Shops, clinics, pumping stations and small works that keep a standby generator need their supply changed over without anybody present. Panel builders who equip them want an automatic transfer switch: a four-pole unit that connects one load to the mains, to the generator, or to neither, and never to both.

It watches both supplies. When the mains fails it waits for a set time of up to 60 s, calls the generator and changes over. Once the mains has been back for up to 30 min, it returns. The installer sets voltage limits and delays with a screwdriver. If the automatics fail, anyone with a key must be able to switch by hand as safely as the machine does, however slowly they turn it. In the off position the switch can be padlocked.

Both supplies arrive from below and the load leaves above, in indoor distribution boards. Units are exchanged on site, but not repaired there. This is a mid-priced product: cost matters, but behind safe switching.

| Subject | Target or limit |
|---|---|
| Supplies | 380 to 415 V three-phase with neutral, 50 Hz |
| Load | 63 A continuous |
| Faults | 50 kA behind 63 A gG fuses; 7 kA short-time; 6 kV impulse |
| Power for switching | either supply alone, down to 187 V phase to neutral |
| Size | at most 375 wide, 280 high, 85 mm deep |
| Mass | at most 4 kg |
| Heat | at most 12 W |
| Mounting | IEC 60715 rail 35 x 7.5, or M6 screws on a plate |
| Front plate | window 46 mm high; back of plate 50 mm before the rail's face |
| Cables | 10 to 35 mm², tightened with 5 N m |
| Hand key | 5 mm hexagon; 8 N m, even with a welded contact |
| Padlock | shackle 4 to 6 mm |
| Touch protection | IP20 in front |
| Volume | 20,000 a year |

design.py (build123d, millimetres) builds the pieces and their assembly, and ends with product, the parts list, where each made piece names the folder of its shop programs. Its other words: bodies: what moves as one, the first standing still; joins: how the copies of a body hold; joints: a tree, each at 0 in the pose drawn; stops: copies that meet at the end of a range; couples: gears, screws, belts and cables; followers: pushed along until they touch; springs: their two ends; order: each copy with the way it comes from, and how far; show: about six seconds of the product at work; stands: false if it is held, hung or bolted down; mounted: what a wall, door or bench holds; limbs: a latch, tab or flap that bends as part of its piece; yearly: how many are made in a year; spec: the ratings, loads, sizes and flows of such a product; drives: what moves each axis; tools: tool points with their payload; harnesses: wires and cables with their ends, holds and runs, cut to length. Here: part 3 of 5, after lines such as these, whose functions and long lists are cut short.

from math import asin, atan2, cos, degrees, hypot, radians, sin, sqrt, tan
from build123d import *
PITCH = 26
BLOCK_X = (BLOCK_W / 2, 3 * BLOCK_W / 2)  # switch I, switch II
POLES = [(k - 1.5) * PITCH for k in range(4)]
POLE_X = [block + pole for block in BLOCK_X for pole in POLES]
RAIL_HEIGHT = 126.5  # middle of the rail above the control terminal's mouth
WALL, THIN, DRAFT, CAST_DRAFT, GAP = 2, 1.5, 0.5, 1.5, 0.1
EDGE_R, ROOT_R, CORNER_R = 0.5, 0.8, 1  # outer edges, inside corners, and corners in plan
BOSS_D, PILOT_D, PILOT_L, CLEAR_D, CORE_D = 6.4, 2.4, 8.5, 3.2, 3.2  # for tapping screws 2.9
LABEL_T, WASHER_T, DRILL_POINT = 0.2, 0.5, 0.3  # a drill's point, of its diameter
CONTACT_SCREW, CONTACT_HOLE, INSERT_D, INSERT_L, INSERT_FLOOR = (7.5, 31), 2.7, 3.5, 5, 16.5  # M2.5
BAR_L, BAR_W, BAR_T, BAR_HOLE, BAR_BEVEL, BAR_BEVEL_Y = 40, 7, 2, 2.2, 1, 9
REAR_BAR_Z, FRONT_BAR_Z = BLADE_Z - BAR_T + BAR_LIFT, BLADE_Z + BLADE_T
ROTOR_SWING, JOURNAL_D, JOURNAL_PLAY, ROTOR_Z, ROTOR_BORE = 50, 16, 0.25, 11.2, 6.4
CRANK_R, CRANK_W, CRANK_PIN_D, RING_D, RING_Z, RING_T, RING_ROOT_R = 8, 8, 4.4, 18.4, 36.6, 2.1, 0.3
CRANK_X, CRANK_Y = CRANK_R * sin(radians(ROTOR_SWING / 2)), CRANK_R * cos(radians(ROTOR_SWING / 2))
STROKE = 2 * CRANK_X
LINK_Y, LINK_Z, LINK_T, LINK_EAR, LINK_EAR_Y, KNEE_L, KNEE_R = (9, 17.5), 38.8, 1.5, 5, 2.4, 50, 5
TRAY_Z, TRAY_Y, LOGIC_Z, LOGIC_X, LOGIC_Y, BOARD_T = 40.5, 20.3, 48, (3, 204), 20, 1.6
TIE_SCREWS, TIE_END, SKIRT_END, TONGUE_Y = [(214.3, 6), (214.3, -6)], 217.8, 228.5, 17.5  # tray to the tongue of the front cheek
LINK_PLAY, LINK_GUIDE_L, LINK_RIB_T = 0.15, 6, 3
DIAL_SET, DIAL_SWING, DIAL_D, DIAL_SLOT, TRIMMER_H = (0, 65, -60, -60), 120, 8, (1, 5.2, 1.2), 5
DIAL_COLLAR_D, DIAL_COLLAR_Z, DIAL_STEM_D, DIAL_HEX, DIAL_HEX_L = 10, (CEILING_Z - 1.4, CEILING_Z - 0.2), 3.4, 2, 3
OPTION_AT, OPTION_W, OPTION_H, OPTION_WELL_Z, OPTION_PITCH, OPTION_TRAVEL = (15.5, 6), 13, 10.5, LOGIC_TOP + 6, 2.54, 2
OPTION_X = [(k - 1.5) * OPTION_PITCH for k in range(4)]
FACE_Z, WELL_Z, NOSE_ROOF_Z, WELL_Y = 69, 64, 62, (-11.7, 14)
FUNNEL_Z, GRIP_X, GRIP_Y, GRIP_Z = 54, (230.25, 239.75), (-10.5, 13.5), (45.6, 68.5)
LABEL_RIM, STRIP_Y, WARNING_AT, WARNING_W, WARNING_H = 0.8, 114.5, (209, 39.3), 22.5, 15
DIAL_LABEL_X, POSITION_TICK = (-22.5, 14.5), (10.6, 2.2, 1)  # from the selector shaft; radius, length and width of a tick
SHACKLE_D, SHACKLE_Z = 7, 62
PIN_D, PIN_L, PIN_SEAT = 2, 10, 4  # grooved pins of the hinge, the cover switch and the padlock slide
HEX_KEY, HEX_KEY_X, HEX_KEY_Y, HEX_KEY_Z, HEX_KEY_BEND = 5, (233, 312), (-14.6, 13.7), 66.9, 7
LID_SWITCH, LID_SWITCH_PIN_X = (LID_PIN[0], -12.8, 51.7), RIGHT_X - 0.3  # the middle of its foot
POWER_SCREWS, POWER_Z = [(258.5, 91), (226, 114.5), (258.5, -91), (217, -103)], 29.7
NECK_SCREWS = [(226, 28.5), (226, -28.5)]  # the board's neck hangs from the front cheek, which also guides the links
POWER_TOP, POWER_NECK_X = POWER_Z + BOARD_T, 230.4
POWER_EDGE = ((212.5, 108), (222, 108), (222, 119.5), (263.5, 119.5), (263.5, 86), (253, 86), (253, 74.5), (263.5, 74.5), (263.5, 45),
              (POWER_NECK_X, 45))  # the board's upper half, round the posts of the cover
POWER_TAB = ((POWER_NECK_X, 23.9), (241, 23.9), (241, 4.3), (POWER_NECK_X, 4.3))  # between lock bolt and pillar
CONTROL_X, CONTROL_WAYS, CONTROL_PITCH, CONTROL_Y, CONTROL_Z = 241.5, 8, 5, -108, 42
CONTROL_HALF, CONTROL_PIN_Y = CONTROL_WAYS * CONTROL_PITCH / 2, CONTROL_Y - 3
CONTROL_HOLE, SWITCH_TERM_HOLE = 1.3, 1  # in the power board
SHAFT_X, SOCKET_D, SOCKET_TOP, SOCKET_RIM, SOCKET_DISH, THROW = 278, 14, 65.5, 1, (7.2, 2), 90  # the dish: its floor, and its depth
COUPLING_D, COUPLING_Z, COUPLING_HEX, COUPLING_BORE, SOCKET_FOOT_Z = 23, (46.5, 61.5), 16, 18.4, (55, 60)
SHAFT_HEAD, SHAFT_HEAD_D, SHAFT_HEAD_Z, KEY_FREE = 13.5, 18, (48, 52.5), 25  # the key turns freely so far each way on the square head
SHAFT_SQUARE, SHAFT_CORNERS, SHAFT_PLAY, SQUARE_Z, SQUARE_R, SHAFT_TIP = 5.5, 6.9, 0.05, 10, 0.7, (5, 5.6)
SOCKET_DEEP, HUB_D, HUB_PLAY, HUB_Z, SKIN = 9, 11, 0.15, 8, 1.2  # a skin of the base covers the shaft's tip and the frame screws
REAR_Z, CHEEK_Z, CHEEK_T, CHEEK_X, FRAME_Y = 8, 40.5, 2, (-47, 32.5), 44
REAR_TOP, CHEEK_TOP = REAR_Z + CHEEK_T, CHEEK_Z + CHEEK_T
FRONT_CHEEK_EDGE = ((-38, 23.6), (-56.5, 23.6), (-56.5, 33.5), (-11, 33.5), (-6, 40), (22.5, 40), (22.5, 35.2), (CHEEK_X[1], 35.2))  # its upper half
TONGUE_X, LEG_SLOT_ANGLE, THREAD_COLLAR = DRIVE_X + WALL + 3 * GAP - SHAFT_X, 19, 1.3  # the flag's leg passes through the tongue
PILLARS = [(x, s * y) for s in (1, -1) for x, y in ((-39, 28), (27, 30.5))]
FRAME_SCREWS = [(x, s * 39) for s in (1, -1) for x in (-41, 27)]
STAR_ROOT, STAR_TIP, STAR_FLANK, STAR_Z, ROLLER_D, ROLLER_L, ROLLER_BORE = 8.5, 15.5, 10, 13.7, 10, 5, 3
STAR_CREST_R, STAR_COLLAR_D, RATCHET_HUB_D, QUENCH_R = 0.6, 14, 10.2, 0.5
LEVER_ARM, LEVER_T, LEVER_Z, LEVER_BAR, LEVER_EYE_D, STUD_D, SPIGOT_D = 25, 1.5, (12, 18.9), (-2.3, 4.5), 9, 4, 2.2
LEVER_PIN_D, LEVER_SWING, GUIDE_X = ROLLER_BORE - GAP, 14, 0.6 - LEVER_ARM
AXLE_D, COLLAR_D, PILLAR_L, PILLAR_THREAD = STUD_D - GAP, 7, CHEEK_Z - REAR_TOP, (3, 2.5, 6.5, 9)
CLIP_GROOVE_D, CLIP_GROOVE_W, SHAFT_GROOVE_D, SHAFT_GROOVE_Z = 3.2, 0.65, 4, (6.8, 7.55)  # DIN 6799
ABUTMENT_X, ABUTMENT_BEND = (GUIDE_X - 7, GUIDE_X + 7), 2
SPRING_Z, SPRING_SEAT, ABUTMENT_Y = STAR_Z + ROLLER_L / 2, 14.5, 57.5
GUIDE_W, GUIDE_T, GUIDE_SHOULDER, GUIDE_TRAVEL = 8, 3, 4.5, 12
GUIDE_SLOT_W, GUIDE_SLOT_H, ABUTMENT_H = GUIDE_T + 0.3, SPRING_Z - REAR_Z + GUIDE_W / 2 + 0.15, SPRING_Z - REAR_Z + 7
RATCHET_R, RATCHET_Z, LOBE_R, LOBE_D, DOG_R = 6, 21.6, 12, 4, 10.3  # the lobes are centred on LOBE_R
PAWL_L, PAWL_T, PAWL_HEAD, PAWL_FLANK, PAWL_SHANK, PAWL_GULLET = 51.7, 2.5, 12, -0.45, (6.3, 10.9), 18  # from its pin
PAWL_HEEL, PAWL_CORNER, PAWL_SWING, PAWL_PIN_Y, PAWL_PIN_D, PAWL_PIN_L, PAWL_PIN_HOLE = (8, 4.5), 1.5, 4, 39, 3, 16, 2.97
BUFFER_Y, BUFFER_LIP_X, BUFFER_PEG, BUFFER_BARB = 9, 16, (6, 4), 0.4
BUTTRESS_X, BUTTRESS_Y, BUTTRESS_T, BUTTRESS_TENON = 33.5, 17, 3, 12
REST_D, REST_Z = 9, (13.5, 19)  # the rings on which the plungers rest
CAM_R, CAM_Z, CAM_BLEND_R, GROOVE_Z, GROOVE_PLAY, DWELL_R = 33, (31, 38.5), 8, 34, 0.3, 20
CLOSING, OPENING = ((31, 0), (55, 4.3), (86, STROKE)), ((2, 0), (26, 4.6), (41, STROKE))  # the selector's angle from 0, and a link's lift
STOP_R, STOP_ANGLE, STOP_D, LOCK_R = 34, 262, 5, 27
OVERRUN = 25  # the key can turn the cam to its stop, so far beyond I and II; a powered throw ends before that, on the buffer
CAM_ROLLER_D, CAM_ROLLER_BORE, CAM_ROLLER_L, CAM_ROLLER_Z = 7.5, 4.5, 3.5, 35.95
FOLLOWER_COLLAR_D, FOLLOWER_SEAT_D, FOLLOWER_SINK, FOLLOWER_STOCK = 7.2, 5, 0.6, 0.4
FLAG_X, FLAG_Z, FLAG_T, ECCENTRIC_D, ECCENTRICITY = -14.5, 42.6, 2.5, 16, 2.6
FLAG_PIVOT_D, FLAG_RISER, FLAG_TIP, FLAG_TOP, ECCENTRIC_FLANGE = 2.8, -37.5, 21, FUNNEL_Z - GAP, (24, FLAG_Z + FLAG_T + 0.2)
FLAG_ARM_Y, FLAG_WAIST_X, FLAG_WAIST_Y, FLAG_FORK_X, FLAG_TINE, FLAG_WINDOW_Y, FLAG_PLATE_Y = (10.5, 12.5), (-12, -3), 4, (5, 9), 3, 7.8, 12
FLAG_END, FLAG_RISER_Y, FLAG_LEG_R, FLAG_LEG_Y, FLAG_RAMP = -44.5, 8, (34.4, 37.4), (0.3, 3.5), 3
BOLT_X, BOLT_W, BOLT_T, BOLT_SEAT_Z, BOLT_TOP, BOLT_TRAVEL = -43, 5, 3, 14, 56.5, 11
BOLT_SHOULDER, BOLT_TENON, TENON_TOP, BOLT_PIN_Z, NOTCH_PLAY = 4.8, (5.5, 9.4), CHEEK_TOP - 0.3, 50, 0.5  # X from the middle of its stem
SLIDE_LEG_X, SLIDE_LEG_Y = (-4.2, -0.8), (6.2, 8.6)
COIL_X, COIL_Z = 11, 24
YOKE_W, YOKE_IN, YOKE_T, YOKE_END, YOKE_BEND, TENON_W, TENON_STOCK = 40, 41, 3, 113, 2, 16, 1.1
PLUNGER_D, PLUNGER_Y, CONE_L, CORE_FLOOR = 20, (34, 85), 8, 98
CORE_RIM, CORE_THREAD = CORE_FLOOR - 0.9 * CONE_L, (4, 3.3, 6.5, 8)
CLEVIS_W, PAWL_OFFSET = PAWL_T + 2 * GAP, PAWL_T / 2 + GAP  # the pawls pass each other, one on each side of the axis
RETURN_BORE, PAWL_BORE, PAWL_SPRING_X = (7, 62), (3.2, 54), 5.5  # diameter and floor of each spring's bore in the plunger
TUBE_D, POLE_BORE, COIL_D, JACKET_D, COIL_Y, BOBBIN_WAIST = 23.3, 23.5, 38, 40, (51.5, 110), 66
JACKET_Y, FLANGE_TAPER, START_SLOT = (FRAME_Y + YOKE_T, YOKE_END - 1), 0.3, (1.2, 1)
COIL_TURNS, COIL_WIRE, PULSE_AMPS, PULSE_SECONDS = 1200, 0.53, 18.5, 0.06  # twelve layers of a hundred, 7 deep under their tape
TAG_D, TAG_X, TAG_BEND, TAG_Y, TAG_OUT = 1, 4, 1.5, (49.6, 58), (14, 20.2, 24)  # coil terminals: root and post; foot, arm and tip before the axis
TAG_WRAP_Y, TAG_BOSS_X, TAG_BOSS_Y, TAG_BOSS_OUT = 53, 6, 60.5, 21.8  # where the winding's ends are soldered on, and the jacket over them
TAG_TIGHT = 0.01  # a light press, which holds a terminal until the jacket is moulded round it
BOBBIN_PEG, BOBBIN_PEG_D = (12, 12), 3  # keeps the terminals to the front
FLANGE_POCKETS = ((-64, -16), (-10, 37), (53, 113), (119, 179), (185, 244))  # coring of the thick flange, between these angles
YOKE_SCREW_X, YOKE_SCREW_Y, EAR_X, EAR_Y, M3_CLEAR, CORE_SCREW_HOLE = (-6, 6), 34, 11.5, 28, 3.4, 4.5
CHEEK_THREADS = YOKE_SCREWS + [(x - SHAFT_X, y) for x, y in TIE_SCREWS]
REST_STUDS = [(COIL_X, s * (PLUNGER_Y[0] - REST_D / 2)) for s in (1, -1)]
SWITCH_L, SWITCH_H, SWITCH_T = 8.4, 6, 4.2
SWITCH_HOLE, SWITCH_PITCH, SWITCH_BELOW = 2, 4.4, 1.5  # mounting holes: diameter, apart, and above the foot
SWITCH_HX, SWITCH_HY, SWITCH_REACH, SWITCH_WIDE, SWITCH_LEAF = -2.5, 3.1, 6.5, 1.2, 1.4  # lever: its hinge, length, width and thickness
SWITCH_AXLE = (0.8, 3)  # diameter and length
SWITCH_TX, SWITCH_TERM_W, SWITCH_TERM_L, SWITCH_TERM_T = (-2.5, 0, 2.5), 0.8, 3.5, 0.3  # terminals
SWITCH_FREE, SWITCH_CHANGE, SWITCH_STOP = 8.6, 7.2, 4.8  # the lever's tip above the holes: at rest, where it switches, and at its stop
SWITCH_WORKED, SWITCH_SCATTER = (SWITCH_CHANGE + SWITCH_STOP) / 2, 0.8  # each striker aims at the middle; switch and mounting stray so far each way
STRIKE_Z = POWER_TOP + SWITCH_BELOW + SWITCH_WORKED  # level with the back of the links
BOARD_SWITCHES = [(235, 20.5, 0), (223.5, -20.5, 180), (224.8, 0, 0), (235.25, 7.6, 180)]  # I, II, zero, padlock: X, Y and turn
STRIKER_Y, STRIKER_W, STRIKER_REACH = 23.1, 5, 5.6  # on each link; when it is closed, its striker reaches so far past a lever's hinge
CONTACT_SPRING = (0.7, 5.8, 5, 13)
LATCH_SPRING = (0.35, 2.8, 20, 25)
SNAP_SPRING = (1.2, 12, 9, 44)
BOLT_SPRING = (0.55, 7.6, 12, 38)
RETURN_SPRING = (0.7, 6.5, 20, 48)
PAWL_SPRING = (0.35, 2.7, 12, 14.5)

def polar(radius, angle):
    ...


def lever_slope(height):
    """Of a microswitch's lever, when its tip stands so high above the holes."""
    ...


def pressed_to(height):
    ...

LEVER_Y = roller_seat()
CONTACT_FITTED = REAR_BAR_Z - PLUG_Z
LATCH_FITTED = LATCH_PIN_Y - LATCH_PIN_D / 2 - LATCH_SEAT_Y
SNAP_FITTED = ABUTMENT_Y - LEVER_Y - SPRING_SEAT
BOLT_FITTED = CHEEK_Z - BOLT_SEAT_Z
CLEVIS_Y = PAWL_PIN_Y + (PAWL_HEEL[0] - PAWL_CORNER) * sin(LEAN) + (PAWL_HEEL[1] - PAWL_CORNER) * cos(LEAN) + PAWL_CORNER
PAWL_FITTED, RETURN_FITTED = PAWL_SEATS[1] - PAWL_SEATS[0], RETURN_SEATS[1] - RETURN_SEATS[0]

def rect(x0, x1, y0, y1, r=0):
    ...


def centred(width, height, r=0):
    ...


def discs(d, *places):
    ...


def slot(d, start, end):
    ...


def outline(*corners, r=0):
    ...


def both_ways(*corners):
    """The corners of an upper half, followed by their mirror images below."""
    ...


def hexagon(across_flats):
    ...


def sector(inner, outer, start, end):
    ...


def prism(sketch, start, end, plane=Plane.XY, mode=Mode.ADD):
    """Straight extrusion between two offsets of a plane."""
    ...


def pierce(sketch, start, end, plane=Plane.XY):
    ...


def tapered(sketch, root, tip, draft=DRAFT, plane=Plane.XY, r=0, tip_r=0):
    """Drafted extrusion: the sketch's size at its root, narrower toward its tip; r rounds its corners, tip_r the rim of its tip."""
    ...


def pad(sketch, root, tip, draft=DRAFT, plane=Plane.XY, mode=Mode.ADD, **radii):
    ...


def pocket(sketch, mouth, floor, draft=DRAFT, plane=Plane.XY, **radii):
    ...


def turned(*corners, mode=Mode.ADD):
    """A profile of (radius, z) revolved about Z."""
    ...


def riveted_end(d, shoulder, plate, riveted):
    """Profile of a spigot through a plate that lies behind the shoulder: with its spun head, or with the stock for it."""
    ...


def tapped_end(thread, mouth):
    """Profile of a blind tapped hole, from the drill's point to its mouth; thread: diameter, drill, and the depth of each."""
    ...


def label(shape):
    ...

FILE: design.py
def make_warning_label():
    return label(rect(0, WARNING_W, -WARNING_H / 2, WARNING_H / 2, 1.2))


def make_dial_label():
    radius, long, wide = POSITION_TICK
    with BuildPart() as film:
        prism(rect(*DIAL_LABEL_X, WELL_Y[0] + 0.2, WELL_Y[1] - 0.5, CORNER_R), 0, LABEL_T)
        pierce(discs(SOCKET_D + 0.4), 0, LABEL_T)
        with PolarLocations(radius, 3, 0, 3 * THROW):  # ticks at I, 0 and II, cut through the film
            pierce(rect(-long / 2, long / 2, -wide / 2, wide / 2), 0, LABEL_T)
    return film.part


# ==== Mechanism


def buttress_lug():
    """On both cheeks, with the window for a tenon."""
    tenon, back = BUTTRESS_TENON / 2 + GAP, BUTTRESS_X + BUTTRESS_T
    return rect(CHEEK_X[1] - 4, back + 3, -BUTTRESS_Y, BUTTRESS_Y, 2) - rect(BUTTRESS_X - GAP, back, -tenon, tenon)


def make_rear_cheek():
    (left, right), bend, arm = CHEEK_X, ABUTMENT_BEND, ABUTMENT_X
    seat, knee = LEVER_Y + SPRING_SEAT, ABUTMENT_Y - bend
    with BuildPart() as cheek:
        with BuildSketch() as plate:
            add(rect(left, right, -FRAME_Y, FRAME_Y))
            add(rect(*arm, -knee, knee))
            fillet(plate.vertices().filter_by_position(Axis.Y, -FRAME_Y - 1, FRAME_Y + 1), 2)
            add(buttress_lug())
        extrude(amount=CHEEK_T)
        for s in (1, -1):  # abutments of the snap springs, and the slots for their guides
            with Locations((0, s * knee, CHEEK_T + bend)):
                prism(sector(bend, bend + CHEEK_T, 225 + s * 45, 315 + s * 45), *arm, Plane.YZ)
            prism(rect(*arm, s * ABUTMENT_Y, s * (ABUTMENT_Y + CHEEK_T)), CHEEK_T + bend, ABUTMENT_H)
            for near, far in ((seat - GUIDE_SHOULDER - 3.5, seat + GUIDE_TRAVEL), (ABUTMENT_Y - 4, ABUTMENT_Y + 4)):
                pierce(slot(GUIDE_SLOT_W, (GUIDE_X, s * near), (GUIDE_X, s * far)), 0, GUIDE_SLOT_H)
        pierce(discs(HUB_D), 0, CHEEK_T)
        pierce(discs(STUD_D, *PILLARS, (LEVER_ARM, LEVER_Y), (LEVER_ARM, -LEVER_Y), *REST_STUDS, polar(STOP_R, STOP_ANGLE)), 0, CHEEK_T)
        pierce(discs(CLEAR_D, *FRAME_SCREWS), 0, CHEEK_T)
    return cheek.part


def make_front_cheek():
    tongue, play = ((TONGUE_X, TONGUE_Y), (FRONT_CHEEK_EDGE[0][0], TONGUE_Y)), LINK_PLAY / 2
    with BuildPart() as cheek:
        prism(outline(*both_ways(*tongue, *FRONT_CHEEK_EDGE), r=CORNER_R), 0, CHEEK_T)
        prism(buttress_lug(), 0, CHEEK_T)
        pierce(discs(HUB_D), 0, CHEEK_T)
        for s in (1, -1):  # guides and end stops of the followers
            pierce(slot(AXLE_D + LINK_PLAY, (s * (DWELL_R + play), 0), (s * (DWELL_R + STROKE - play), 0)), 0, CHEEK_T)
        pierce(discs(M3_CLEAR, *PILLARS), 0, CHEEK_T)
        prism(discs(3 + CHEEK_T, *CHEEK_THREADS), -THREAD_COLLAR, 0)
        pierce(discs(3, *CHEEK_THREADS), -THREAD_COLLAR, CHEEK_T)  # M3
        pierce(discs(FLAG_PIVOT_D, (FLAG_X, 0)), 0, CHEEK_T)
        pierce(discs(STUD_D, polar(STOP_R, STOP_ANGLE), *[(x - SHAFT_X, y) for x, y in NECK_SCREWS]), 0, CHEEK_T)
        with Locations((BOLT_X, 0)):  # for the lock bolt's stem and tenon
            for near, far in ((-BOLT_W / 2, BOLT_W / 2), BOLT_TENON):
                pierce(rect(near - LINK_PLAY, far + LINK_PLAY, -BOLT_T / 2 - GAP, BOLT_T / 2 + GAP), 0, CHEEK_T)
        with BuildSketch():  # for the legs of flag and padlock slide, and the levers that they work
            with Locations((FLAG_X, 0)):
                add(sector(FLAG_LEG_R[0] - 0.4, FLAG_LEG_R[1] + THIN, 180 - LEG_SLOT_ANGLE, 180 + LEG_SLOT_ANGLE))
            add(rect(FLAG_X - FLAG_LEG_R[0], BOLT_X + SLIDE_LEG_X[1] + THIN, SLIDE_LEG_Y[0] - 0.4, SLIDE_LEG_Y[1] + 0.4, EDGE_R))
        extrude(amount=CHEEK_T, mode=Mode.SUBTRACT)
    return cheek.part


def make_pillar(length, thread, riveted=True):
    with BuildPart() as pillar:
        turned(*tapped_end(thread, length), (COLLAR_D / 2, length), (COLLAR_D / 2, 0), *riveted_end(STUD_D, 0, CHEEK_T, riveted))
    return pillar.part


def stud_profile(axle, riveted):
    (collar, groove), r = axle, AXLE_D / 2
    top = groove + CLIP_GROOVE_W + 1.2
    return (0, top), (r - 0.3, top), (r, top - 0.3), (r, collar), (COLLAR_D / 2, collar), (COLLAR_D / 2, 0), *riveted_end(STUD_D, 0, CHEEK_T, riveted)


def make_stud(axle, riveted=True):  # riveted into the rear cheek
    with BuildPart() as stud:
        turned(*stud_profile(axle, riveted))
        pierce(discs(COLLAR_D) - discs(CLIP_GROOVE_D), axle[1], axle[1] + CLIP_GROOVE_W)
    return stud.part


def make_snap_lever():
    with BuildPart() as lever:
        with BuildSketch():
            add(rect(-LEVER_ARM, LEVER_ARM, *LEVER_BAR))
            add(discs(LEVER_EYE_D, (LEVER_ARM, 0), (0, 0), (-LEVER_ARM, 0)))
        extrude(amount=LEVER_T)
        pierce(discs(SPIGOT_D, (0, 0), (-LEVER_ARM, 0)), 0, LEVER_T)
        pierce(discs(STUD_D, (LEVER_ARM, 0)), 0, LEVER_T)
    return lever.part


def lever_pin_profile(riveted):
    shoulder = (LEVER_Z[0] + LEVER_T - LEVER_Z[1]) / 2
    return both_ways(*riveted_end(SPIGOT_D, shoulder, LEVER_T, riveted)[::-1], (LEVER_PIN_D / 2, shoulder))


def make_lever_pin(riveted=True):  # riveted at both ends
    with BuildPart() as pin:
        turned(*lever_pin_profile(riveted))
    return pin.part


def make_roller(d, bore, length):  # greased for life
    with BuildPart() as roller:
        prism(discs(d), -length / 2, length / 2)
        chamfer(roller.edges().filter_by(GeomType.CIRCLE), 0.2)
        Hole(bore / 2)
    return roller.part


def make_spring_guide():  # its nose bears on the lever's pin, and its rear shoulder runs in the cheek
    nose, blade, rear, front = ROLLER_L / 2, GUIDE_W / 2, SPRING_Z - REAR_Z - 0.2, -SNAP_SPRING[1] / 2 - 0.5
    neck, seat, tip = SPRING_SEAT - GUIDE_SHOULDER, SPRING_SEAT, SPRING_SEAT + SNAP_FITTED + CHEEK_T + 0.5
    with BuildPart() as guide:
        prism(outline((nose, LEVER_PIN_D / 2), (nose, neck), (rear, neck), (rear, seat), (blade, seat), (blade, tip), (-blade, tip), (-blade, seat),
                      (front, seat), (front, neck), (-nose, neck), (-nose, LEVER_PIN_D / 2), r=0.6), -GUIDE_T / 2, GUIDE_T / 2, Plane.YZ)
    return guide.part


def shaft_hole():
    """A square, so that the star is in step whichever way it goes on; its round corners start no cracks in the quench."""
    return centred(SHAFT_SQUARE, SHAFT_SQUARE, SQUARE_R)


def root_of(part, d, z):
    """The circle in which a hub meets the face that it stands on."""
    return [edge for edge in part.edges().filter_by(GeomType.CIRCLE) if abs(2 * edge.radius - d) + abs(edge.arc_center.Z - z) < GAP / 2]


def make_star_wheel():
    with BuildPart() as star:
        with BuildSketch(Plane.XY.offset(STAR_Z)) as lobes:
            with BuildLine():
                for notch in range(0, 360, THROW):
                    RadiusArc(polar(STAR_ROOT, notch), polar(STAR_TIP, notch + 45), -STAR_FLANK)
                    RadiusArc(polar(STAR_TIP, notch + 45), polar(STAR_ROOT, notch + THROW), -STAR_FLANK)
            make_face()
            fillet(lobes.vertices(), STAR_CREST_R)
        extrude(amount=ROLLER_L)
        prism(discs(HUB_D - HUB_PLAY), HUB_Z, STAR_Z)
        prism(discs(STAR_COLLAR_D), REAR_TOP + GAP, STAR_Z)
        fillet(root_of(star, STAR_COLLAR_D, STAR_Z), QUENCH_R)
        pierce(shaft_hole(), HUB_Z, STAR_Z + ROLLER_L)
    return star.part


def ratchet_outline(play=0.0):
    with BuildSketch() as cross:
        Circle(RATCHET_R + play)
        with PolarLocations(0, 2, THROW / 2, 2 * THROW):
            SlotCenterToCenter(2 * LOBE_R, LOBE_D + 2 * play)
        fillet([corner for corner in cross.vertices() if hypot(corner.X, corner.Y) < LOBE_R and abs(corner.Y) > 1], 1.5 - play)
    return cross.sketch


def make_ratchet_wheel():  # its four lobes lie between the dogs of the cam, so that no blow passes through the shaft
    foot, face = STAR_Z + ROLLER_L, CAM_Z[0] - QUENCH_R
    with BuildPart() as wheel:
        prism(ratchet_outline(), RATCHET_Z, face)
        pad(discs(RATCHET_HUB_D + 2 * QUENCH_R), face, CAM_Z[0], 45)  # keeps the lobes off the fillets of the dogs
        prism(discs(RATCHET_HUB_D), foot, RATCHET_Z)
        fillet(root_of(wheel, RATCHET_HUB_D, RATCHET_Z), QUENCH_R)
        pierce(shaft_hole(), foot, CAM_Z[0])
    return wheel.part


def make_pawl():
    """Its hook pulls one lobe over the star's crest; the flank of its head then bars the next lobe, so that the selector makes one step only."""
    (heel_x, heel_y), (inner, back), end = PAWL_HEEL, PAWL_SHANK, -PAWL_L - PAWL_HEAD
    with BuildPart() as pawl:
        with BuildSketch() as blank:
            add(outline((-heel_x, heel_y), (heel_x, heel_y), (heel_x, -heel_x), (back, -PAWL_GULLET), (back, end + 3), (inner, end), (PAWL_FLANK, end),
                        (PAWL_FLANK, -PAWL_L), (inner, -PAWL_L), (inner, PAWL_GULLET - PAWL_L), (-heel_x, 0)))
            fillet(blank.vertices().sort_by_distance((PAWL_FLANK, -PAWL_L))[1:], PAWL_CORNER)
            fillet(blank.vertices().sort_by_distance((PAWL_FLANK, -PAWL_L))[0], CORNER_R)
            Circle((PAWL_PIN_D + 0.15) / 2, mode=Mode.SUBTRACT)
        extrude(amount=PAWL_T / 2, both=True)
    return pawl.part


def make_buffer():  # guides both pawls, and takes the blow of a barred lobe from their backs
    groove, (peg_w, peg_h), back = PAWL_T + 3 * GAP, BUFFER_PEG, BUTTRESS_X + BUTTRESS_T
    ends = ((peg_h - peg_w) / 2, 0), ((peg_w - peg_h) / 2, 0)
    with BuildPart() as buffer:
        prism(rect(-BUFFER_Y, BUFFER_Y, -groove - WALL, groove + WALL, 0.8), BUFFER_LIP_X, BUTTRESS_X, Plane.YZ)
        pierce(rect(-BUFFER_Y, BUFFER_Y, -groove, groove), BUFFER_LIP_X, COIL_X + PAWL_SHANK[1], Plane.YZ)
        prism(slot(peg_h, *ends), BUTTRESS_X, back, Plane.YZ)
        pad(slot(peg_h + 2 * BUFFER_BARB, *ends), back, back + THIN, 30, Plane.YZ)
    return buffer.part


def make_buttress():  # carries the buffer between both cheeks
    tenon, (peg_w, peg_h) = BUTTRESS_TENON / 2, BUFFER_PEG
    with BuildPart() as buttress:
        with BuildSketch(Plane.YZ):
            add(rect(-BUTTRESS_Y, BUTTRESS_Y, REAR_TOP, CHEEK_Z, BUTTRESS_T / 2))
            add(rect(-tenon, tenon, REAR_Z - 0.5, CHEEK_TOP + 0.5, 1))
            with Locations((0, COIL_Z)):
                SlotOverall(peg_w, peg_h, mode=Mode.SUBTRACT)
        extrude(amount=BUTTRESS_T)
    return buttress.part


def make_rest_ring():
    with BuildPart() as ring:
        prism(discs(REST_D), *REST_Z)
        pierce(discs(STUD_D), *REST_Z)
    return ring.part


def dogs():
    """Between the ratchet wheel's lobes; the pawls ride out on them."""
    return discs(2 * DOG_R) - ratchet_outline(SHAFT_PLAY)


def beside(arc, along, distance):
    """A point so far from an arc, on the side away from the origin."""
    place, normal = arc @ along, (arc % along).cross(Vector(0, 0, 1))
    return place + normal * (distance if normal.dot(place) > 0 else -distance)


def cam_wall(law, side):
    """What the outer (1) or inner (-1) wall of the groove encloses: it lies a roller's radius beside the path of the roller's centre."""
    rise = [polar(DWELL_R + lift, angle) for angle, lift in law]
    fall, r = [(-x, y) for x, y in rise], side * (CAM_ROLLER_D + GROOVE_PLAY) / 2
    with BuildSketch() as path:
        with BuildLine():
            ThreePointArc(fall[0], (0, -DWELL_R), rise[0])
            ThreePointArc(*rise)
            ThreePointArc(rise[-1], (0, DWELL_R + STROKE), fall[-1])
            ThreePointArc(*fall[::-1])
        make_face()
        fillet(path.vertices(), CAM_BLEND_R)
    with BuildSketch() as wall:
        with BuildLine():
            for arc in path.edges():
                ThreePointArc(*[beside(arc, along, r) for along in (0, 0.5, 1)])
        make_face()
    return wall.sketch


def cam_groove():
    """One lobe closes either switch, and is flattest where the bars enter. The outer wall opens it once the star has passed its crest."""
    return cam_wall(OPENING, 1) - cam_wall(CLOSING, -1)

def make_selector_cam():
    with BuildPart() as cam:
        prism(discs(2 * CAM_R), *CAM_Z)
        pierce(cam_groove(), GROOVE_Z, CAM_Z[1])
        with BuildSketch(Plane.XY.offset(CAM_Z[0])):
            sweep_angle = THROW + OVERRUN - degrees(2 * GAP / STOP_R)  # the relief's ends meet the stop pillar
            add(sector(STOP_R - STOP_D / 2 - 2 * GAP, STOP_R + 1, STOP_ANGLE - sweep_angle, STOP_ANGLE + sweep_angle))
            add(discs(STOP_D + 4 * GAP, polar(STOP_R, STOP_ANGLE - sweep_angle), polar(STOP_R, STOP_ANGLE + sweep_angle)))
            add(rect(-CAM_R - 2, 0.5 - LOCK_R, -BOLT_T / 2 - NOTCH_PLAY, BOLT_T / 2 + NOTCH_PLAY, 0.6))  # notch for the lock bolt
        extrude(amount=CAM_Z[1] - CAM_Z[0], mode=Mode.SUBTRACT)
        prism(discs(HUB_D - HUB_PLAY), CAM_Z[1], FLAG_Z)
        fillet(root_of(cam, HUB_D - HUB_PLAY, CAM_Z[1]), QUENCH_R)
        prism(dogs(), RATCHET_Z, CAM_Z[0])
        fillet(cam.edges(Select.LAST).group_by(Axis.Z)[-1], QUENCH_R)
        pierce(shaft_hole(), CAM_Z[0], FLAG_Z)
    return cam.part


def socket_profile():
    neck, top, r, (floor_d, deep) = SOCKET_FOOT_Z[1], SOCKET_TOP, SOCKET_D / 2, SOCKET_DISH
    return (r, neck), (r, top - 0.4), (r - 0.4, top), (r - SOCKET_RIM, top), (floor_d / 2, top - deep), (0, top - deep)


def make_key_socket():
    with BuildPart() as socket:
        turned((0, SOCKET_FOOT_Z[1]), *socket_profile())
        prism(hexagon(COUPLING_HEX), *SOCKET_FOOT_Z)
        pierce(hexagon(HEX_KEY + GAP), SOCKET_TOP - SOCKET_DEEP, SOCKET_TOP)  # for the ISO 2936 key 5
    return socket.part


def make_coupling():
    """Moulded over the socket, it insulates the key from the frame. Its dogs push the shaft to the star's crest, and the springs then throw it on alone."""
    apex, reach, (neck, top) = SHAFT_HEAD / 2 / cos(radians(KEY_FREE)), SHAFT_HEAD / 2, SHAFT_HEAD_Z
    back = apex + reach * tan(radians(KEY_FREE))
    with BuildPart() as coupling:
        pad(discs(COUPLING_D), *COUPLING_Z, tip_r=CORNER_R)
        pierce(discs(COUPLING_BORE), COUPLING_Z[0], neck + 2 * GAP)
        with BuildSketch(Plane.XY.offset(neck)):
            Circle(COUPLING_BORE / 2)
            with PolarLocations(0, 4):
                add(outline((0, apex), (reach, back), (-reach, back)), mode=Mode.SUBTRACT)
        extrude(amount=top - neck + 2 * GAP, mode=Mode.SUBTRACT)
        pierce(hexagon(COUPLING_HEX), *SOCKET_FOOT_Z)
        pierce(discs(SOCKET_D), SOCKET_FOOT_Z[1], COUPLING_Z[1])
    return coupling.part


def shank_profile():
    (tip_d, tip), r = SHAFT_TIP, SHAFT_CORNERS / 2
    return (0, tip), (tip_d / 2 - 0.3, tip), (tip_d / 2, tip + 0.3), (tip_d / 2, HUB_Z), (r, SQUARE_Z), (r, SHAFT_HEAD_Z[0])


def make_selector_shaft():
    flats, neck = SHAFT_SQUARE - SHAFT_PLAY, SHAFT_HEAD_Z[0]
    with BuildPart() as shaft:
        turned(*shank_profile(), (0, neck))
        prism(centred(flats, flats), 0, neck, mode=Mode.INTERSECT)
        pierce(discs(HUB_D) - discs(SHAFT_GROOVE_D), *SHAFT_GROOVE_Z)
        prism(centred(SHAFT_HEAD, SHAFT_HEAD) & discs(SHAFT_HEAD_D), *SHAFT_HEAD_Z)
    return shaft.part


def link_outline(side):
    """From a follower to the four cranks of a block: above the axis for I, below for II. The knee is wide, for a key's force on a welded contact."""
    eye, (inner, outer), ear, tip, edge = side * DWELL_R, LINK_Y, LINK_EAR, LINK_EAR_Y, STRIKER_Y
    cranks = [BLOCK_X[side < 0] + x - side * CRANK_X - SHAFT_X for x in POLES]
    ears = [corner for x in cranks for corner in ((x - ear, inner), (x - ear, tip), (x + ear, tip), (x + ear, inner))]
    toe = BOARD_SWITCHES[side < 0][0] + side * (SWITCH_HX + STRIKER_REACH - STROKE) - SHAFT_X  # this edge lays the microswitch's lever down
    striker = [(toe, outer), (toe, edge)]
    back = [(eye - KNEE_L, edge), (eye - KNEE_L, outer), *striker, (toe - STRIKER_W, edge), (toe - STRIKER_W, outer)] if side > 0 else striker[::-1]
    corners = [(cranks[0] - ear, outer), *ears[1:], (eye - ear, inner), (eye - ear, -ear), (eye + ear, -ear), (eye + ear, edge), *back]
    with BuildSketch() as blank:
        add(outline(*[(x, side * y) for x, y in corners]))
        fillet(blank.vertices().sort_by_distance((eye - ear, side * inner))[1:], LINK_T)
        fillet(blank.vertices().sort_by_distance((eye - ear, side * inner))[0], KNEE_R)
        add([slot(CRANK_PIN_D + 2 * GAP, (x, side * (CRANK_Y - 0.2)), (x, side * (CRANK_R + 0.2))) for x in cranks], mode=Mode.SUBTRACT)
        add(discs(FOLLOWER_SEAT_D, (eye, 0)), mode=Mode.SUBTRACT)
    return blank.sketch


def link(side):
    with BuildPart() as strip:
        prism(link_outline(side), 0, LINK_T)
        with Locations((side * DWELL_R, 0, LINK_T)):
            CounterSinkHole(FOLLOWER_SEAT_D / 2, FOLLOWER_SEAT_D / 2 + FOLLOWER_SINK, LINK_T, 90)
    return strip.part


def make_long_link():
    return link(1)


def make_short_link():
    return link(-1)


def follower_profile(riveted):
    axle, collar, seat, pin = (CAM_ROLLER_BORE - GAP) / 2, FOLLOWER_COLLAR_D / 2, FOLLOWER_SEAT_D / 2, AXLE_D / 2
    foot, neck, face, top = CAM_ROLLER_Z - CAM_ROLLER_L / 2, CAM_ROLLER_Z + CAM_ROLLER_L / 2 + GAP, LINK_Z + LINK_T, CHEEK_TOP - 2 * GAP
    spun = (seat, face - FOLLOWER_SINK), (seat + FOLLOWER_SINK, face), (pin, face)
    rim = spun if riveted else ((seat, face + FOLLOWER_STOCK), (pin, face + FOLLOWER_STOCK))
    return ((0, foot), (axle - 0.3, foot), (axle, foot + 0.3), (axle, neck), (collar, neck), (collar, LINK_Z), (seat, LINK_Z), *rim,
            (pin, top - 0.3), (pin - 0.3, top), (0, top))


def make_follower(riveted=True):  # riveted flush into its link, against a wide collar; it carries the cam roller
    with BuildPart() as follower:
        turned(*follower_profile(riveted))
    return follower.part


def stop_pillar_profile(riveted):
    r, top = AXLE_D / 2, PILLAR_L + CHEEK_T
    return ((0, top), (r - 0.3, top), (r, top - 0.3), (r, PILLAR_L - GAP), (STOP_D / 2, PILLAR_L - GAP), (STOP_D / 2, 0),
            *riveted_end(STUD_D, 0, CHEEK_T, riveted))


def make_stop_pillar(riveted=True):  # stands in both cheeks
    with BuildPart() as pillar:
        turned(*stop_pillar_profile(riveted))
    return pillar.part


def make_eccentric():
    flange_d, flange = ECCENTRIC_FLANGE
    with BuildPart() as eccentric:
        prism(discs(ECCENTRIC_D, (ECCENTRICITY, 0)), FLAG_Z, flange)
        prism(discs(flange_d, (ECCENTRICITY, 0)), flange, COUPLING_Z[0])
        prism(discs(COUPLING_BORE - JOURNAL_PLAY), COUPLING_Z[0], SHAFT_HEAD_Z[0])  # the coupling's journal
        pierce(discs(ECCENTRIC_D - 2.8, (ECCENTRICITY, 0)) & sector(4.8, ECCENTRIC_D, -90, 90), FLAG_Z, flange)  # coring
        pierce(centred(SHAFT_SQUARE + SHAFT_PLAY, SHAFT_SQUARE + SHAFT_PLAY, SQUARE_R), FLAG_Z, SHAFT_HEAD_Z[0])
    return eccentric.part


def under_flag():
    return tapered(rect(FLAG_RISER - 15, FLAG_RISER, -15, 15), FLAG_Z, FLAG_TOP - THIN)


def make_flag():
    """A lever about the origin: its fork rides on the eccentric, its arm passes below the lock bolt, its plate shows in the funnel."""
    top, jaw, bolt, plate = FLAG_Z + FLAG_T, ECCENTRIC_D / 2 + GAP, BOLT_X - FLAG_X, FLAG_TOP
    riser, (crotch, gullet), (near, far), (flat, wide), (wrist, elbow) = FLAG_RISER, FLAG_FORK_X, FLAG_LEG_R, FLAG_LEG_Y, FLAG_ARM_Y
    throat, step, clear = bolt + BOLT_W / 2 + THIN, bolt + BOLT_TENON[1] + NOTCH_PLAY, -BOLT_T / 2 - 2 * NOTCH_PLAY
    fork = (FLAG_WAIST_X[1], FLAG_WAIST_Y), (crotch, jaw + FLAG_TINE), (FLAG_TIP, jaw + FLAG_TINE), (FLAG_TIP, jaw), (gullet, jaw), (crotch, FLAG_WAIST_Y)
    arm = (FLAG_WAIST_X[0], -FLAG_WAIST_Y), (throat, -elbow), (bolt - BOLT_W / 2, -elbow), (riser, -wrist), (riser, FLAG_RISER_Y)
    bay = (-near, FLAG_RISER_Y), (-near, -FLAG_WINDOW_Y), (throat, -FLAG_WINDOW_Y), (throat, clear), (step, clear), (step, FLAG_WAIST_Y)
    with BuildPart() as flag:
        prism(outline(*both_ways(*fork), *arm, *bay, r=EDGE_R), FLAG_Z, top)
        prism(discs(FLAG_PIVOT_D - 2 * GAP), CHEEK_Z + GAP, FLAG_Z)
        pad(rect(riser - 1, riser + THIN, -FLAG_RISER_Y, FLAG_RISER_Y - CORNER_R), top, plate)
        add(under_flag(), mode=Mode.SUBTRACT)
        prism(rect(FLAG_END, riser - GAP, -FLAG_PLATE_Y, FLAG_PLATE_Y, CORNER_R), plate - THIN, plate)
        sole = STRIKE_Z  # the leg works the zero switch, with a ramp on each side
        prism(outline((-wide, FLAG_Z), (-wide, sole + FLAG_RAMP), (-flat, sole), (flat, sole), (wide, sole + FLAG_RAMP), (wide, FLAG_Z)), -far, -near, Plane.YZ)
    return flag.part


def make_lock_bolt():
    """Held out by a shackle of 4 to 6, its finger stands in the cam's notch, and the tenon beside it passes the key's force on to the front cheek."""
    w, toe, tip, (near, far) = BOLT_W / 2, -LOCK_R - BOLT_X, CHEEK_Z - BOLT_TRAVEL, BOLT_TENON
    finger = (toe, REAR_TOP), (toe, tip), (far, tip), (far, TENON_TOP), (near, TENON_TOP), (near, BOLT_SEAT_Z)
    stem = (w, BOLT_SEAT_Z), (w, BOLT_TOP), (-w, BOLT_TOP), (-w, BOLT_SEAT_Z), (-BOLT_SHOULDER, BOLT_SEAT_Z), (-BOLT_SHOULDER, REAR_TOP)
    with BuildPart() as bolt:
        prism(outline(*finger, *stem, r=0.6), -BOLT_T / 2, BOLT_T / 2, Plane.XZ)
        pierce(discs(PIN_D, (0, BOLT_PIN_Z)), -BOLT_T / 2, BOLT_T / 2, Plane.XZ)
    return bolt.part


def make_padlock_slide():
    x, (low, high), (back, front) = (GRIP_X[1] - GRIP_X[0]) / 2, GRIP_Y, GRIP_Z
    with BuildPart() as grip:
        pad(rect(-x, x, low, high), back, front, r=CORNER_R)
        chamfer(grip.edges().group_by(Axis.Z)[-1], 0.4)
        for y0, y1 in ((low + THIN, -BOLT_T / 2 - THIN), (BOLT_T / 2 + THIN, high - THIN)):
            pocket(rect(THIN - x, x - THIN, y0, y1), back, front - WALL)
        pad(rect(*SLIDE_LEG_X, *SLIDE_LEG_Y), front - WALL, STRIKE_Z)  # holds the padlock switch down while the slide is home
        pocket(centred(BOLT_W + JOURNAL_PLAY, BOLT_T + JOURNAL_PLAY), back, BOLT_TOP)
        pierce(discs(PIN_D, (0, BOLT_PIN_Z)), -BOLT_T / 2 - WALL, -low, Plane.XZ)
        pierce(discs(PIN_D + 0.6, (0, BOLT_PIN_Z)), BOLT_T / 2 + WALL, -low, Plane.XZ)
        pierce(discs(SHACKLE_D, (0, SHACKLE_Z)), -x, x, Plane.YZ)
    return grip.part


# ==== Solenoids: Z runs outward along the axis, and -Y is the front


def make_plunger():
    r, (near, far), (bore, floor), (pocket_d, pocket_end) = PLUNGER_D / 2, PLUNGER_Y, RETURN_BORE, PAWL_BORE
    with BuildPart() as drilled:
        turned((0, near), (pocket_d / 2, near), (pocket_d / 2, pocket_end), (0, pocket_end + DRILL_POINT * pocket_d))
    with BuildPart() as plunger:
        turned((0, near), (r - 0.5, near), (r, near + 0.5), (r, far - CONE_L), (r / 2, far), (bore / 2, far), (bore / 2, floor), (0, floor - DRILL_POINT * bore))
        with Locations((PAWL_SPRING_X, PAWL_OFFSET)):
            add(drilled.part, mode=Mode.SUBTRACT)
        pierce(rect(-r, r, PAWL_OFFSET - CLEVIS_W / 2, PAWL_OFFSET + CLEVIS_W / 2), near, CLEVIS_Y)
        pierce(discs(PAWL_PIN_HOLE, (0, PAWL_PIN_Y)), -r, r, Plane.XZ)
    return plunger.part


def make_core():
    r = PLUNGER_D / 2
    with BuildPart() as core:
        turned(*tapped_end(CORE_THREAD, YOKE_END), (r - 0.5, YOKE_END), (r, YOKE_END - 0.5), (r, CORE_RIM), (0.95 * r, CORE_RIM), (r / 2, CORE_FLOOR),
               (0, CORE_FLOOR + DRILL_POINT * r))
    return core.part


def winding_space():
    tube, rim, (near, far) = TUBE_D / 2, COIL_D / 2, COIL_Y
    return (rim, near - FLANGE_TAPER), (tube, near), (tube, far), (rim, far + FLANGE_TAPER)


def flange_pockets():
    return Sketch() + [sector(TUBE_D / 2 + EDGE_R, COIL_D / 2 - THIN, *angles) for angles in FLANGE_POCKETS]


def make_bobbin():
    bore, tube, rim, (foot, top), (wide, deep) = PLUNGER_D / 2 + GAP, TUBE_D / 2, COIL_D / 2, JACKET_Y, START_SLOT
    with BuildPart() as bobbin:
        turned((bore + 0.2, FRAME_Y), (tube, FRAME_Y), (tube, foot), (rim, foot), *winding_space(),
               (rim, top), (tube, top), (tube, YOKE_END), (bore + 0.42, YOKE_END), (bore, BOBBIN_WAIST))
        pad(discs(BOBBIN_PEG_D, BOBBIN_PEG), foot, foot - WALL)
        pierce(flange_pockets(), foot, COIL_Y[0] - WALL)
        pierce(rect(-wide / 2, wide / 2, -tube - GAP, -rim), COIL_Y[0] - FLANGE_TAPER - deep, COIL_Y[0])  # leads the start of the winding out, past the layers
        pierce(discs(TAG_D - TAG_TIGHT, (TAG_X, TAG_Y[0]), (-TAG_X, TAG_Y[0])), TAG_OUT[0], rim, Plane.XZ)
    return bobbin.part


def make_coil_terminal():  # pressed into the bobbin's flange; it runs inside the jacket, and comes out 10 from the steel
    (root, post), (foot, arm, tip) = TAG_Y, TAG_OUT
    with BuildPart() as terminal:
        with BuildLine(Plane.YZ):
            FilletPolyline((-foot, root), (-arm, root), (-arm, post), (-tip, post), radius=TAG_BEND)
        with BuildSketch(Plane.XZ.offset(foot)), Locations((0, root)):
            Circle(TAG_D / 2)
        sweep()
    return terminal.part


def coil_terminals():
    terminal = make_coil_terminal()
    return [Pos(s * TAG_X, 0) * terminal for s in (1, -1)]


def winding_ends():
    return discs(COIL_WIRE, (TAG_X, TAG_WRAP_Y), (-TAG_X, TAG_WRAP_Y))


def make_coil():  # 9.2 ohms; each end is wrapped round a terminal and soldered, and drawn straight
    terminals = coil_terminals()
    with BuildPart() as coil:
        turned(*winding_space())
        prism(winding_ends(), *TAG_OUT[:2], Plane.XZ)
        add(terminals, mode=Mode.SUBTRACT)
    return coil.part


def wound_bobbin():
    """What the jacket is moulded over."""
    terminals = coil_terminals()
    with BuildPart() as wound:
        prism(discs(COIL_D), *JACKET_Y)
        prism(discs(TUBE_D), FRAME_Y, YOKE_END)
        prism(winding_ends(), *TAG_OUT[:2], Plane.XZ)
        add(terminals)
    return wound.part


def make_coil_jacket():  # moulded over the winding and its soldered ends, and fused to both flanges, so that no air path leads to the yoke
    wound = wound_bobbin()
    with BuildPart() as jacket:
        prism(discs(JACKET_D), *JACKET_Y)
        pad(rect(-TAG_BOSS_X, TAG_BOSS_X, JACKET_Y[0] + EDGE_R, TAG_BOSS_Y), COIL_D / 2 - 1, TAG_BOSS_OUT, 2 * DRAFT, Plane.XZ, r=CORNER_R)
        add(wound, mode=Mode.SUBTRACT)
    return jacket.part


def make_yoke(staked=True):
    inner, outer, foot, tenon = YOKE_IN / 2, YOKE_IN / 2 + YOKE_T, FRAME_Y + YOKE_T, TENON_W / 2
    spread, proud = (0.8, 1) if staked else (0, TENON_STOCK)
    with BuildPart() as yoke:
        with BuildSketch(Plane.XZ) as strap:
            add(rect(-outer, outer, foot, YOKE_END + YOKE_T))
            add(rect(-inner, inner, foot, YOKE_END), mode=Mode.SUBTRACT)
            fillet(strap.vertices().group_by(Axis.Y)[1], YOKE_BEND)
            fillet(strap.vertices().group_by(Axis.Y)[-1], YOKE_BEND + YOKE_T)
        extrude(amount=YOKE_W / 2, both=True)
        for s in (1, -1):  # tenons, staked over the pole plate
            prism(rect(-tenon, tenon, FRAME_Y, foot), s * inner, s * outer, Plane.YZ)
            prism(rect(-tenon - spread, tenon + spread, FRAME_Y - proud, FRAME_Y), s * inner, s * outer, Plane.YZ)
        pierce(discs(CORE_SCREW_HOLE), YOKE_END, YOKE_END + YOKE_T)
    return yoke.part


def make_pole_plate():
    outer, ear, lug = YOKE_IN / 2 + YOKE_T, COIL_Z - CHEEK_TOP, EAR_X
    with BuildPart() as plate:
        prism(rect(-outer, outer, -YOKE_W / 2, YOKE_W / 2, 1.5), FRAME_Y, FRAME_Y + YOKE_T)
        pierce(rect(-lug - YOKE_T, lug + YOKE_T, -YOKE_W, ear + YOKE_BEND + THIN), FRAME_Y, FRAME_Y + YOKE_T)
        prism(rect(-lug, lug, ear + YOKE_BEND, 0), FRAME_Y, FRAME_Y + YOKE_T)
        with Locations((0, ear + YOKE_BEND, FRAME_Y - YOKE_BEND)):
            prism(sector(YOKE_BEND, YOKE_BEND + YOKE_T, 90, 180), -lug, lug, Plane.YZ)
        prism(rect(-lug, lug, ear - YOKE_T, ear), EAR_Y, FRAME_Y - YOKE_BEND)
        pierce(discs(M3_CLEAR, *[(x, YOKE_SCREW_Y) for x in YOKE_SCREW_X]), -ear, YOKE_T - ear, Plane.XZ)
        pierce(discs(POLE_BORE), FRAME_Y, FRAME_Y + YOKE_T)
        pierce(discs(BOBBIN_PEG_D + 3 * GAP, BOBBIN_PEG), FRAME_Y, FRAME_Y + YOKE_T)
        for s in (1, -1):
            pierce(rect(s * YOKE_IN / 2, s * YOKE_W, -TENON_W / 2 - 0.05, TENON_W / 2 + 0.05), FRAME_Y, FRAME_Y + YOKE_T)
    return plate.part


# ==== Springs, drawn as their envelopes at their fitted lengths


def coil_spring(spring, fitted):
    wire, outer = spring[:2]
    with BuildPart() as tube:
        prism(discs(outer), 0, fitted)
        pierce(discs(outer - 2 * wire), 0, fitted)
    return tube.part


def make_contact_spring():
    return coil_spring(CONTACT_SPRING, CONTACT_FITTED)


def make_latch_spring():
    return coil_spring(LATCH_SPRING, LATCH_FITTED)


def make_snap_spring():
    return coil_spring(SNAP_SPRING, SNAP_FITTED)


def make_bolt_spring():
    return coil_spring(BOLT_SPRING, BOLT_FITTED)


def make_return_spring():
    return coil_spring(RETURN_SPRING, RETURN_FITTED)


def make_pawl_spring():
    return coil_spring(PAWL_SPRING, PAWL_FITTED)


# ==== Bought parts


def pan_screw(d, length, head_d, head_h, point_d, point_l):
    with BuildPart() as screw:
        turned((0, -length), (point_d / 2, -length), (d / 2, point_l - length), (d / 2, 0), (head_d / 2, 0), (head_d / 2, head_h), (0, head_h))
        fillet(screw.edges().filter_by(GeomType.CIRCLE).group_by(Axis.Z)[-1], 0.45 * head_h)
        with PolarLocations(0, 2, angular_range=180):
            pierce(rect(-d / 2, d / 2, -0.3, 0.3), 0.4 * head_h, head_h)
    return screw.part


def make_tapping_screw(length):
    return pan_screw(2.9, length, 5.5, 2.4, 0.6, 2.3)


def make_m3_screw(length):
    return pan_screw(3, length, 5.6, 2.4, 2.3, 0.35)


def make_core_screw():
    return pan_screw(4, 8, 8, 3.1, 3.1, 0.5)


def make_contact_screw():
    return pan_screw(2.5, 8, 5, 2.1, 1.9, 0.3)


def make_insert():
    with BuildPart() as insert:
        prism(discs(INSERT_D), -INSERT_L, 0)
        Hole(2.5 / 2)
    return insert.part


def make_dowel(d, length):
    with BuildPart() as pin:
        prism(discs(d), 0, length)
        chamfer(pin.edges().filter_by(GeomType.CIRCLE), d / 10)
    return pin.part


def make_grooved_pin(d, length, grooved):
    with BuildPart() as pin:
        add(make_dowel(d, length))
        with PolarLocations(0, 3, 90):  # a ridge stands up on both sides of each groove
            prism(discs(0.14 * d, polar(0.46 * d, 17), polar(0.46 * d, -17)), *grooved)
            pierce(outline((0.36 * d, 0), (0.52 * d, 0.1 * d), (0.52 * d, -0.1 * d)), *grooved)
    return pin.part


def make_clip(groove, outside, thick):
    with BuildPart() as clip:
        prism(discs(outside), 0, thick)
        pierce(discs(groove), 0, thick)
        pierce(rect(0, outside, -0.4 * groove, 0.4 * groove), 0, thick)
    return clip.part


def make_hex_key():
    (left, right), (low, high), bend = HEX_KEY_X, HEX_KEY_Y, HEX_KEY_BEND
    with BuildPart() as key:
        with BuildLine():
            FilletPolyline((left, low), (right, low), (right, high), radius=bend)
        with BuildSketch(Plane((left, low, 0), x_dir=(0, 0, 1), z_dir=(1, 0, 0))):
            add(hexagon(HEX_KEY))
        sweep()
    return key.part


def make_wave_washer():
    with BuildPart() as washer:
        prism(discs(7) - discs(3.2), 0, WASHER_T)
    return washer.part


def make_switch_case():
    top, (axle_d, axle_l), slit = SWITCH_H - SWITCH_BELOW, SWITCH_AXLE, SWITCH_WIDE + GAP
    with BuildPart() as case:
        prism(rect(-SWITCH_L / 2, SWITCH_L / 2, -SWITCH_BELOW, top), 0, SWITCH_T)
        chamfer(case.edges().filter_by(Axis.Z), 0.3)
        pierce(discs(SWITCH_HOLE, (-SWITCH_PITCH / 2, 0), (SWITCH_PITCH / 2, 0)), 0, SWITCH_T)
        with Locations((SWITCH_HX, SWITCH_HY, SWITCH_T / 2)):  # the lever's slit and bearings
            pierce(rect(-SWITCH_LEAF / 2 - 2 * GAP, SWITCH_L, -SWITCH_LEAF / 2 - 2 * GAP, top), -slit / 2, slit / 2)
            pierce(discs(axle_d + GAP / 2), -axle_l / 2 - GAP, axle_l / 2 + GAP)
    return case.part


def make_switch_lever():
    axle_d, axle_l = SWITCH_AXLE
    with BuildPart() as lever:
        with Locations((SWITCH_HX, SWITCH_HY, SWITCH_T / 2)):
            prism(slot(SWITCH_LEAF, (0, 0), polar(SWITCH_REACH, lever_slope(SWITCH_FREE))), -SWITCH_WIDE / 2, SWITCH_WIDE / 2)
            prism(discs(axle_d), -axle_l / 2, axle_l / 2)
    return lever.part


def make_switch_terminals():
    with BuildPart() as tabs:
        with Locations(*[(x, -SWITCH_BELOW - SWITCH_TERM_L / 2, SWITCH_T / 2) for x in SWITCH_TX]):
            Box(SWITCH_TERM_T, SWITCH_TERM_L, SWITCH_TERM_W)
    return tabs.part


def make_trimmer_case():
    with BuildPart() as case:
        prism(rect(-5, 5, -5, 5, 2), 0, TRIMMER_H)
        pierce(discs(6.1), 1, TRIMMER_H)
        with Locations((-2.5, -5), (2.5, -5), (0, 5)):  # solder tabs
            prism(rect(-0.6, 0.6, -0.7, 0.7), 0, 0.3)
    return case.part


def make_trimmer_rotor():
    with BuildPart() as rotor:
        prism(discs(6), 1, TRIMMER_H)
        pierce(hexagon(DIAL_HEX), 1, TRIMMER_H)
    return rotor.part


def make_option_switch():
    with BuildPart() as case:
        prism(rect(-5.8, 5.8, -4.9, 4.9), 0, 5)
        with Locations(*[(x, 0) for x in OPTION_X]):
            pierce(rect(-0.8, 0.8, -0.75 - OPTION_TRAVEL / 2, 0.75 + OPTION_TRAVEL / 2), 3.5, 5)
            prism(rect(-0.3, 0.3, -5.4, 5.4), 0, 0.3)  # solder legs
    return case.part


def make_option_slider():
    with BuildPart() as slider:
        prism(rect(-0.75, 0.75, -0.75, 0.75), 3.5, 6.2)
    return slider.part


def make_control_terminal():
    with BuildPart() as block:
        prism(rect(-CONTROL_HALF, CONTROL_HALF, -RAIL_HEIGHT, CONTROL_Y), POWER_TOP, CONTROL_Z)
        with GridLocations(CONTROL_PITCH, 0, CONTROL_WAYS, 1):
            pierce(rect(-1.6, 1.6, 1 - RAIL_HEIGHT, 2.4 - RAIL_HEIGHT), CONTROL_Z - 3, CONTROL_Z)
            pierce(rect(-1.5, 1.5, -RAIL_HEIGHT, 7 - RAIL_HEIGHT), POWER_TOP + 2, POWER_TOP + 6)
            prism(discs(1, (0, CONTROL_PIN_Y)), POWER_Z - 2, POWER_TOP)
    return block.part


# Microswitches: I closed, II closed, zero, padlock slide home, clear cover shut
SWITCHES = [*[Pos(x, y, POWER_TOP) * Rot(Z=turn) for x, y, turn in BOARD_SWITCHES], Pos(LID_SWITCH) * Rot(Z=-90)]
ON_ITS_FOOT, AT_ITS_HINGE = Pos(0, SWITCH_T / 2, SWITCH_BELOW) * Rot(X=90), Pos(SWITCH_HX, SWITCH_HY, SWITCH_T / 2)
PRESSED = (0, 0, *[pressed_to(SWITCH_WORKED)] * 3)
SWITCH_PINS = [[tuple((place * Pos(x, 0)).position)[:2] for x in SWITCH_TX] for place in SWITCHES[:4]]  # common, open, closed
CONTROL_PINS = [(CONTROL_X - CONTROL_HALF + (k + 0.5) * CONTROL_PITCH, CONTROL_PIN_Y) for k in range(CONTROL_WAYS)]


def make_power_board():  # supplies above, microswitches on the neck, control side below, a coil stage beside each solenoid
    with BuildPart() as board:
        prism(outline(*POWER_EDGE, *POWER_TAB, *[(x, -y) for x, y in POWER_EDGE[::-1]], r=CORNER_R), 0, BOARD_T)
        pierce(discs(CLEAR_D, *POWER_SCREWS, *NECK_SCREWS), 0, BOARD_T)
        pierce(discs(SWITCH_TERM_HOLE, *[pin for pins in SWITCH_PINS for pin in pins]), 0, BOARD_T)
        pierce(discs(CONTROL_HOLE, *CONTROL_PINS), 0, BOARD_T)
    return board.part


# ==== Places

FORWARD, BACK, UP, DOWN, RIGHT, LEFT = [0, -1, 0], [0, 1, 0], [0, 0, 1], [0, 0, -1], [1, 0, 0], [-1, 0, 0]
SIDES, HALVES = (1, -1), ((1, 1, "upper"), (2, -1, "lower"))


def at(x=0.0, y=0.0, z=0.0, turn=0.0):
    return Location((0, 0, RAIL_HEIGHT), (90, 0, 0)) * Pos(x, y, z) * Rot(Z=turn)


def point(x, y, z):
    return [x, -z, RAIL_HEIGHT + y]


TERMINALS = [(x, s) for s in SIDES for x in POLE_X]  # 1 to 8 load side, 9 to 16 supply side
TERMINAL_PLACES = [at(x, turn=90 - 90 * s) for x, s in TERMINALS]
SEALED = (2, 6)
ROTOR_PLACES = [at(x, turn=ROTOR_SWING / 2) for x in POLE_X]
BAR_PLACES = Pos(Z=FRONT_BAR_Z + BAR_T) * Rot(Y=180), Pos(Z=REAR_BAR_Z)
LATCHES = [(block + s * PITCH, s) for block in BLOCK_X for s in SIDES]
LATCH_PLACES = [at(x, turn=90 - 90 * s) for x, s in LATCHES]
SOLENOID_PLACES = [at(SHAFT_X + COIL_X, 0, COIL_Z, 90 - 90 * s) * Rot(X=-90) for s in SIDES]
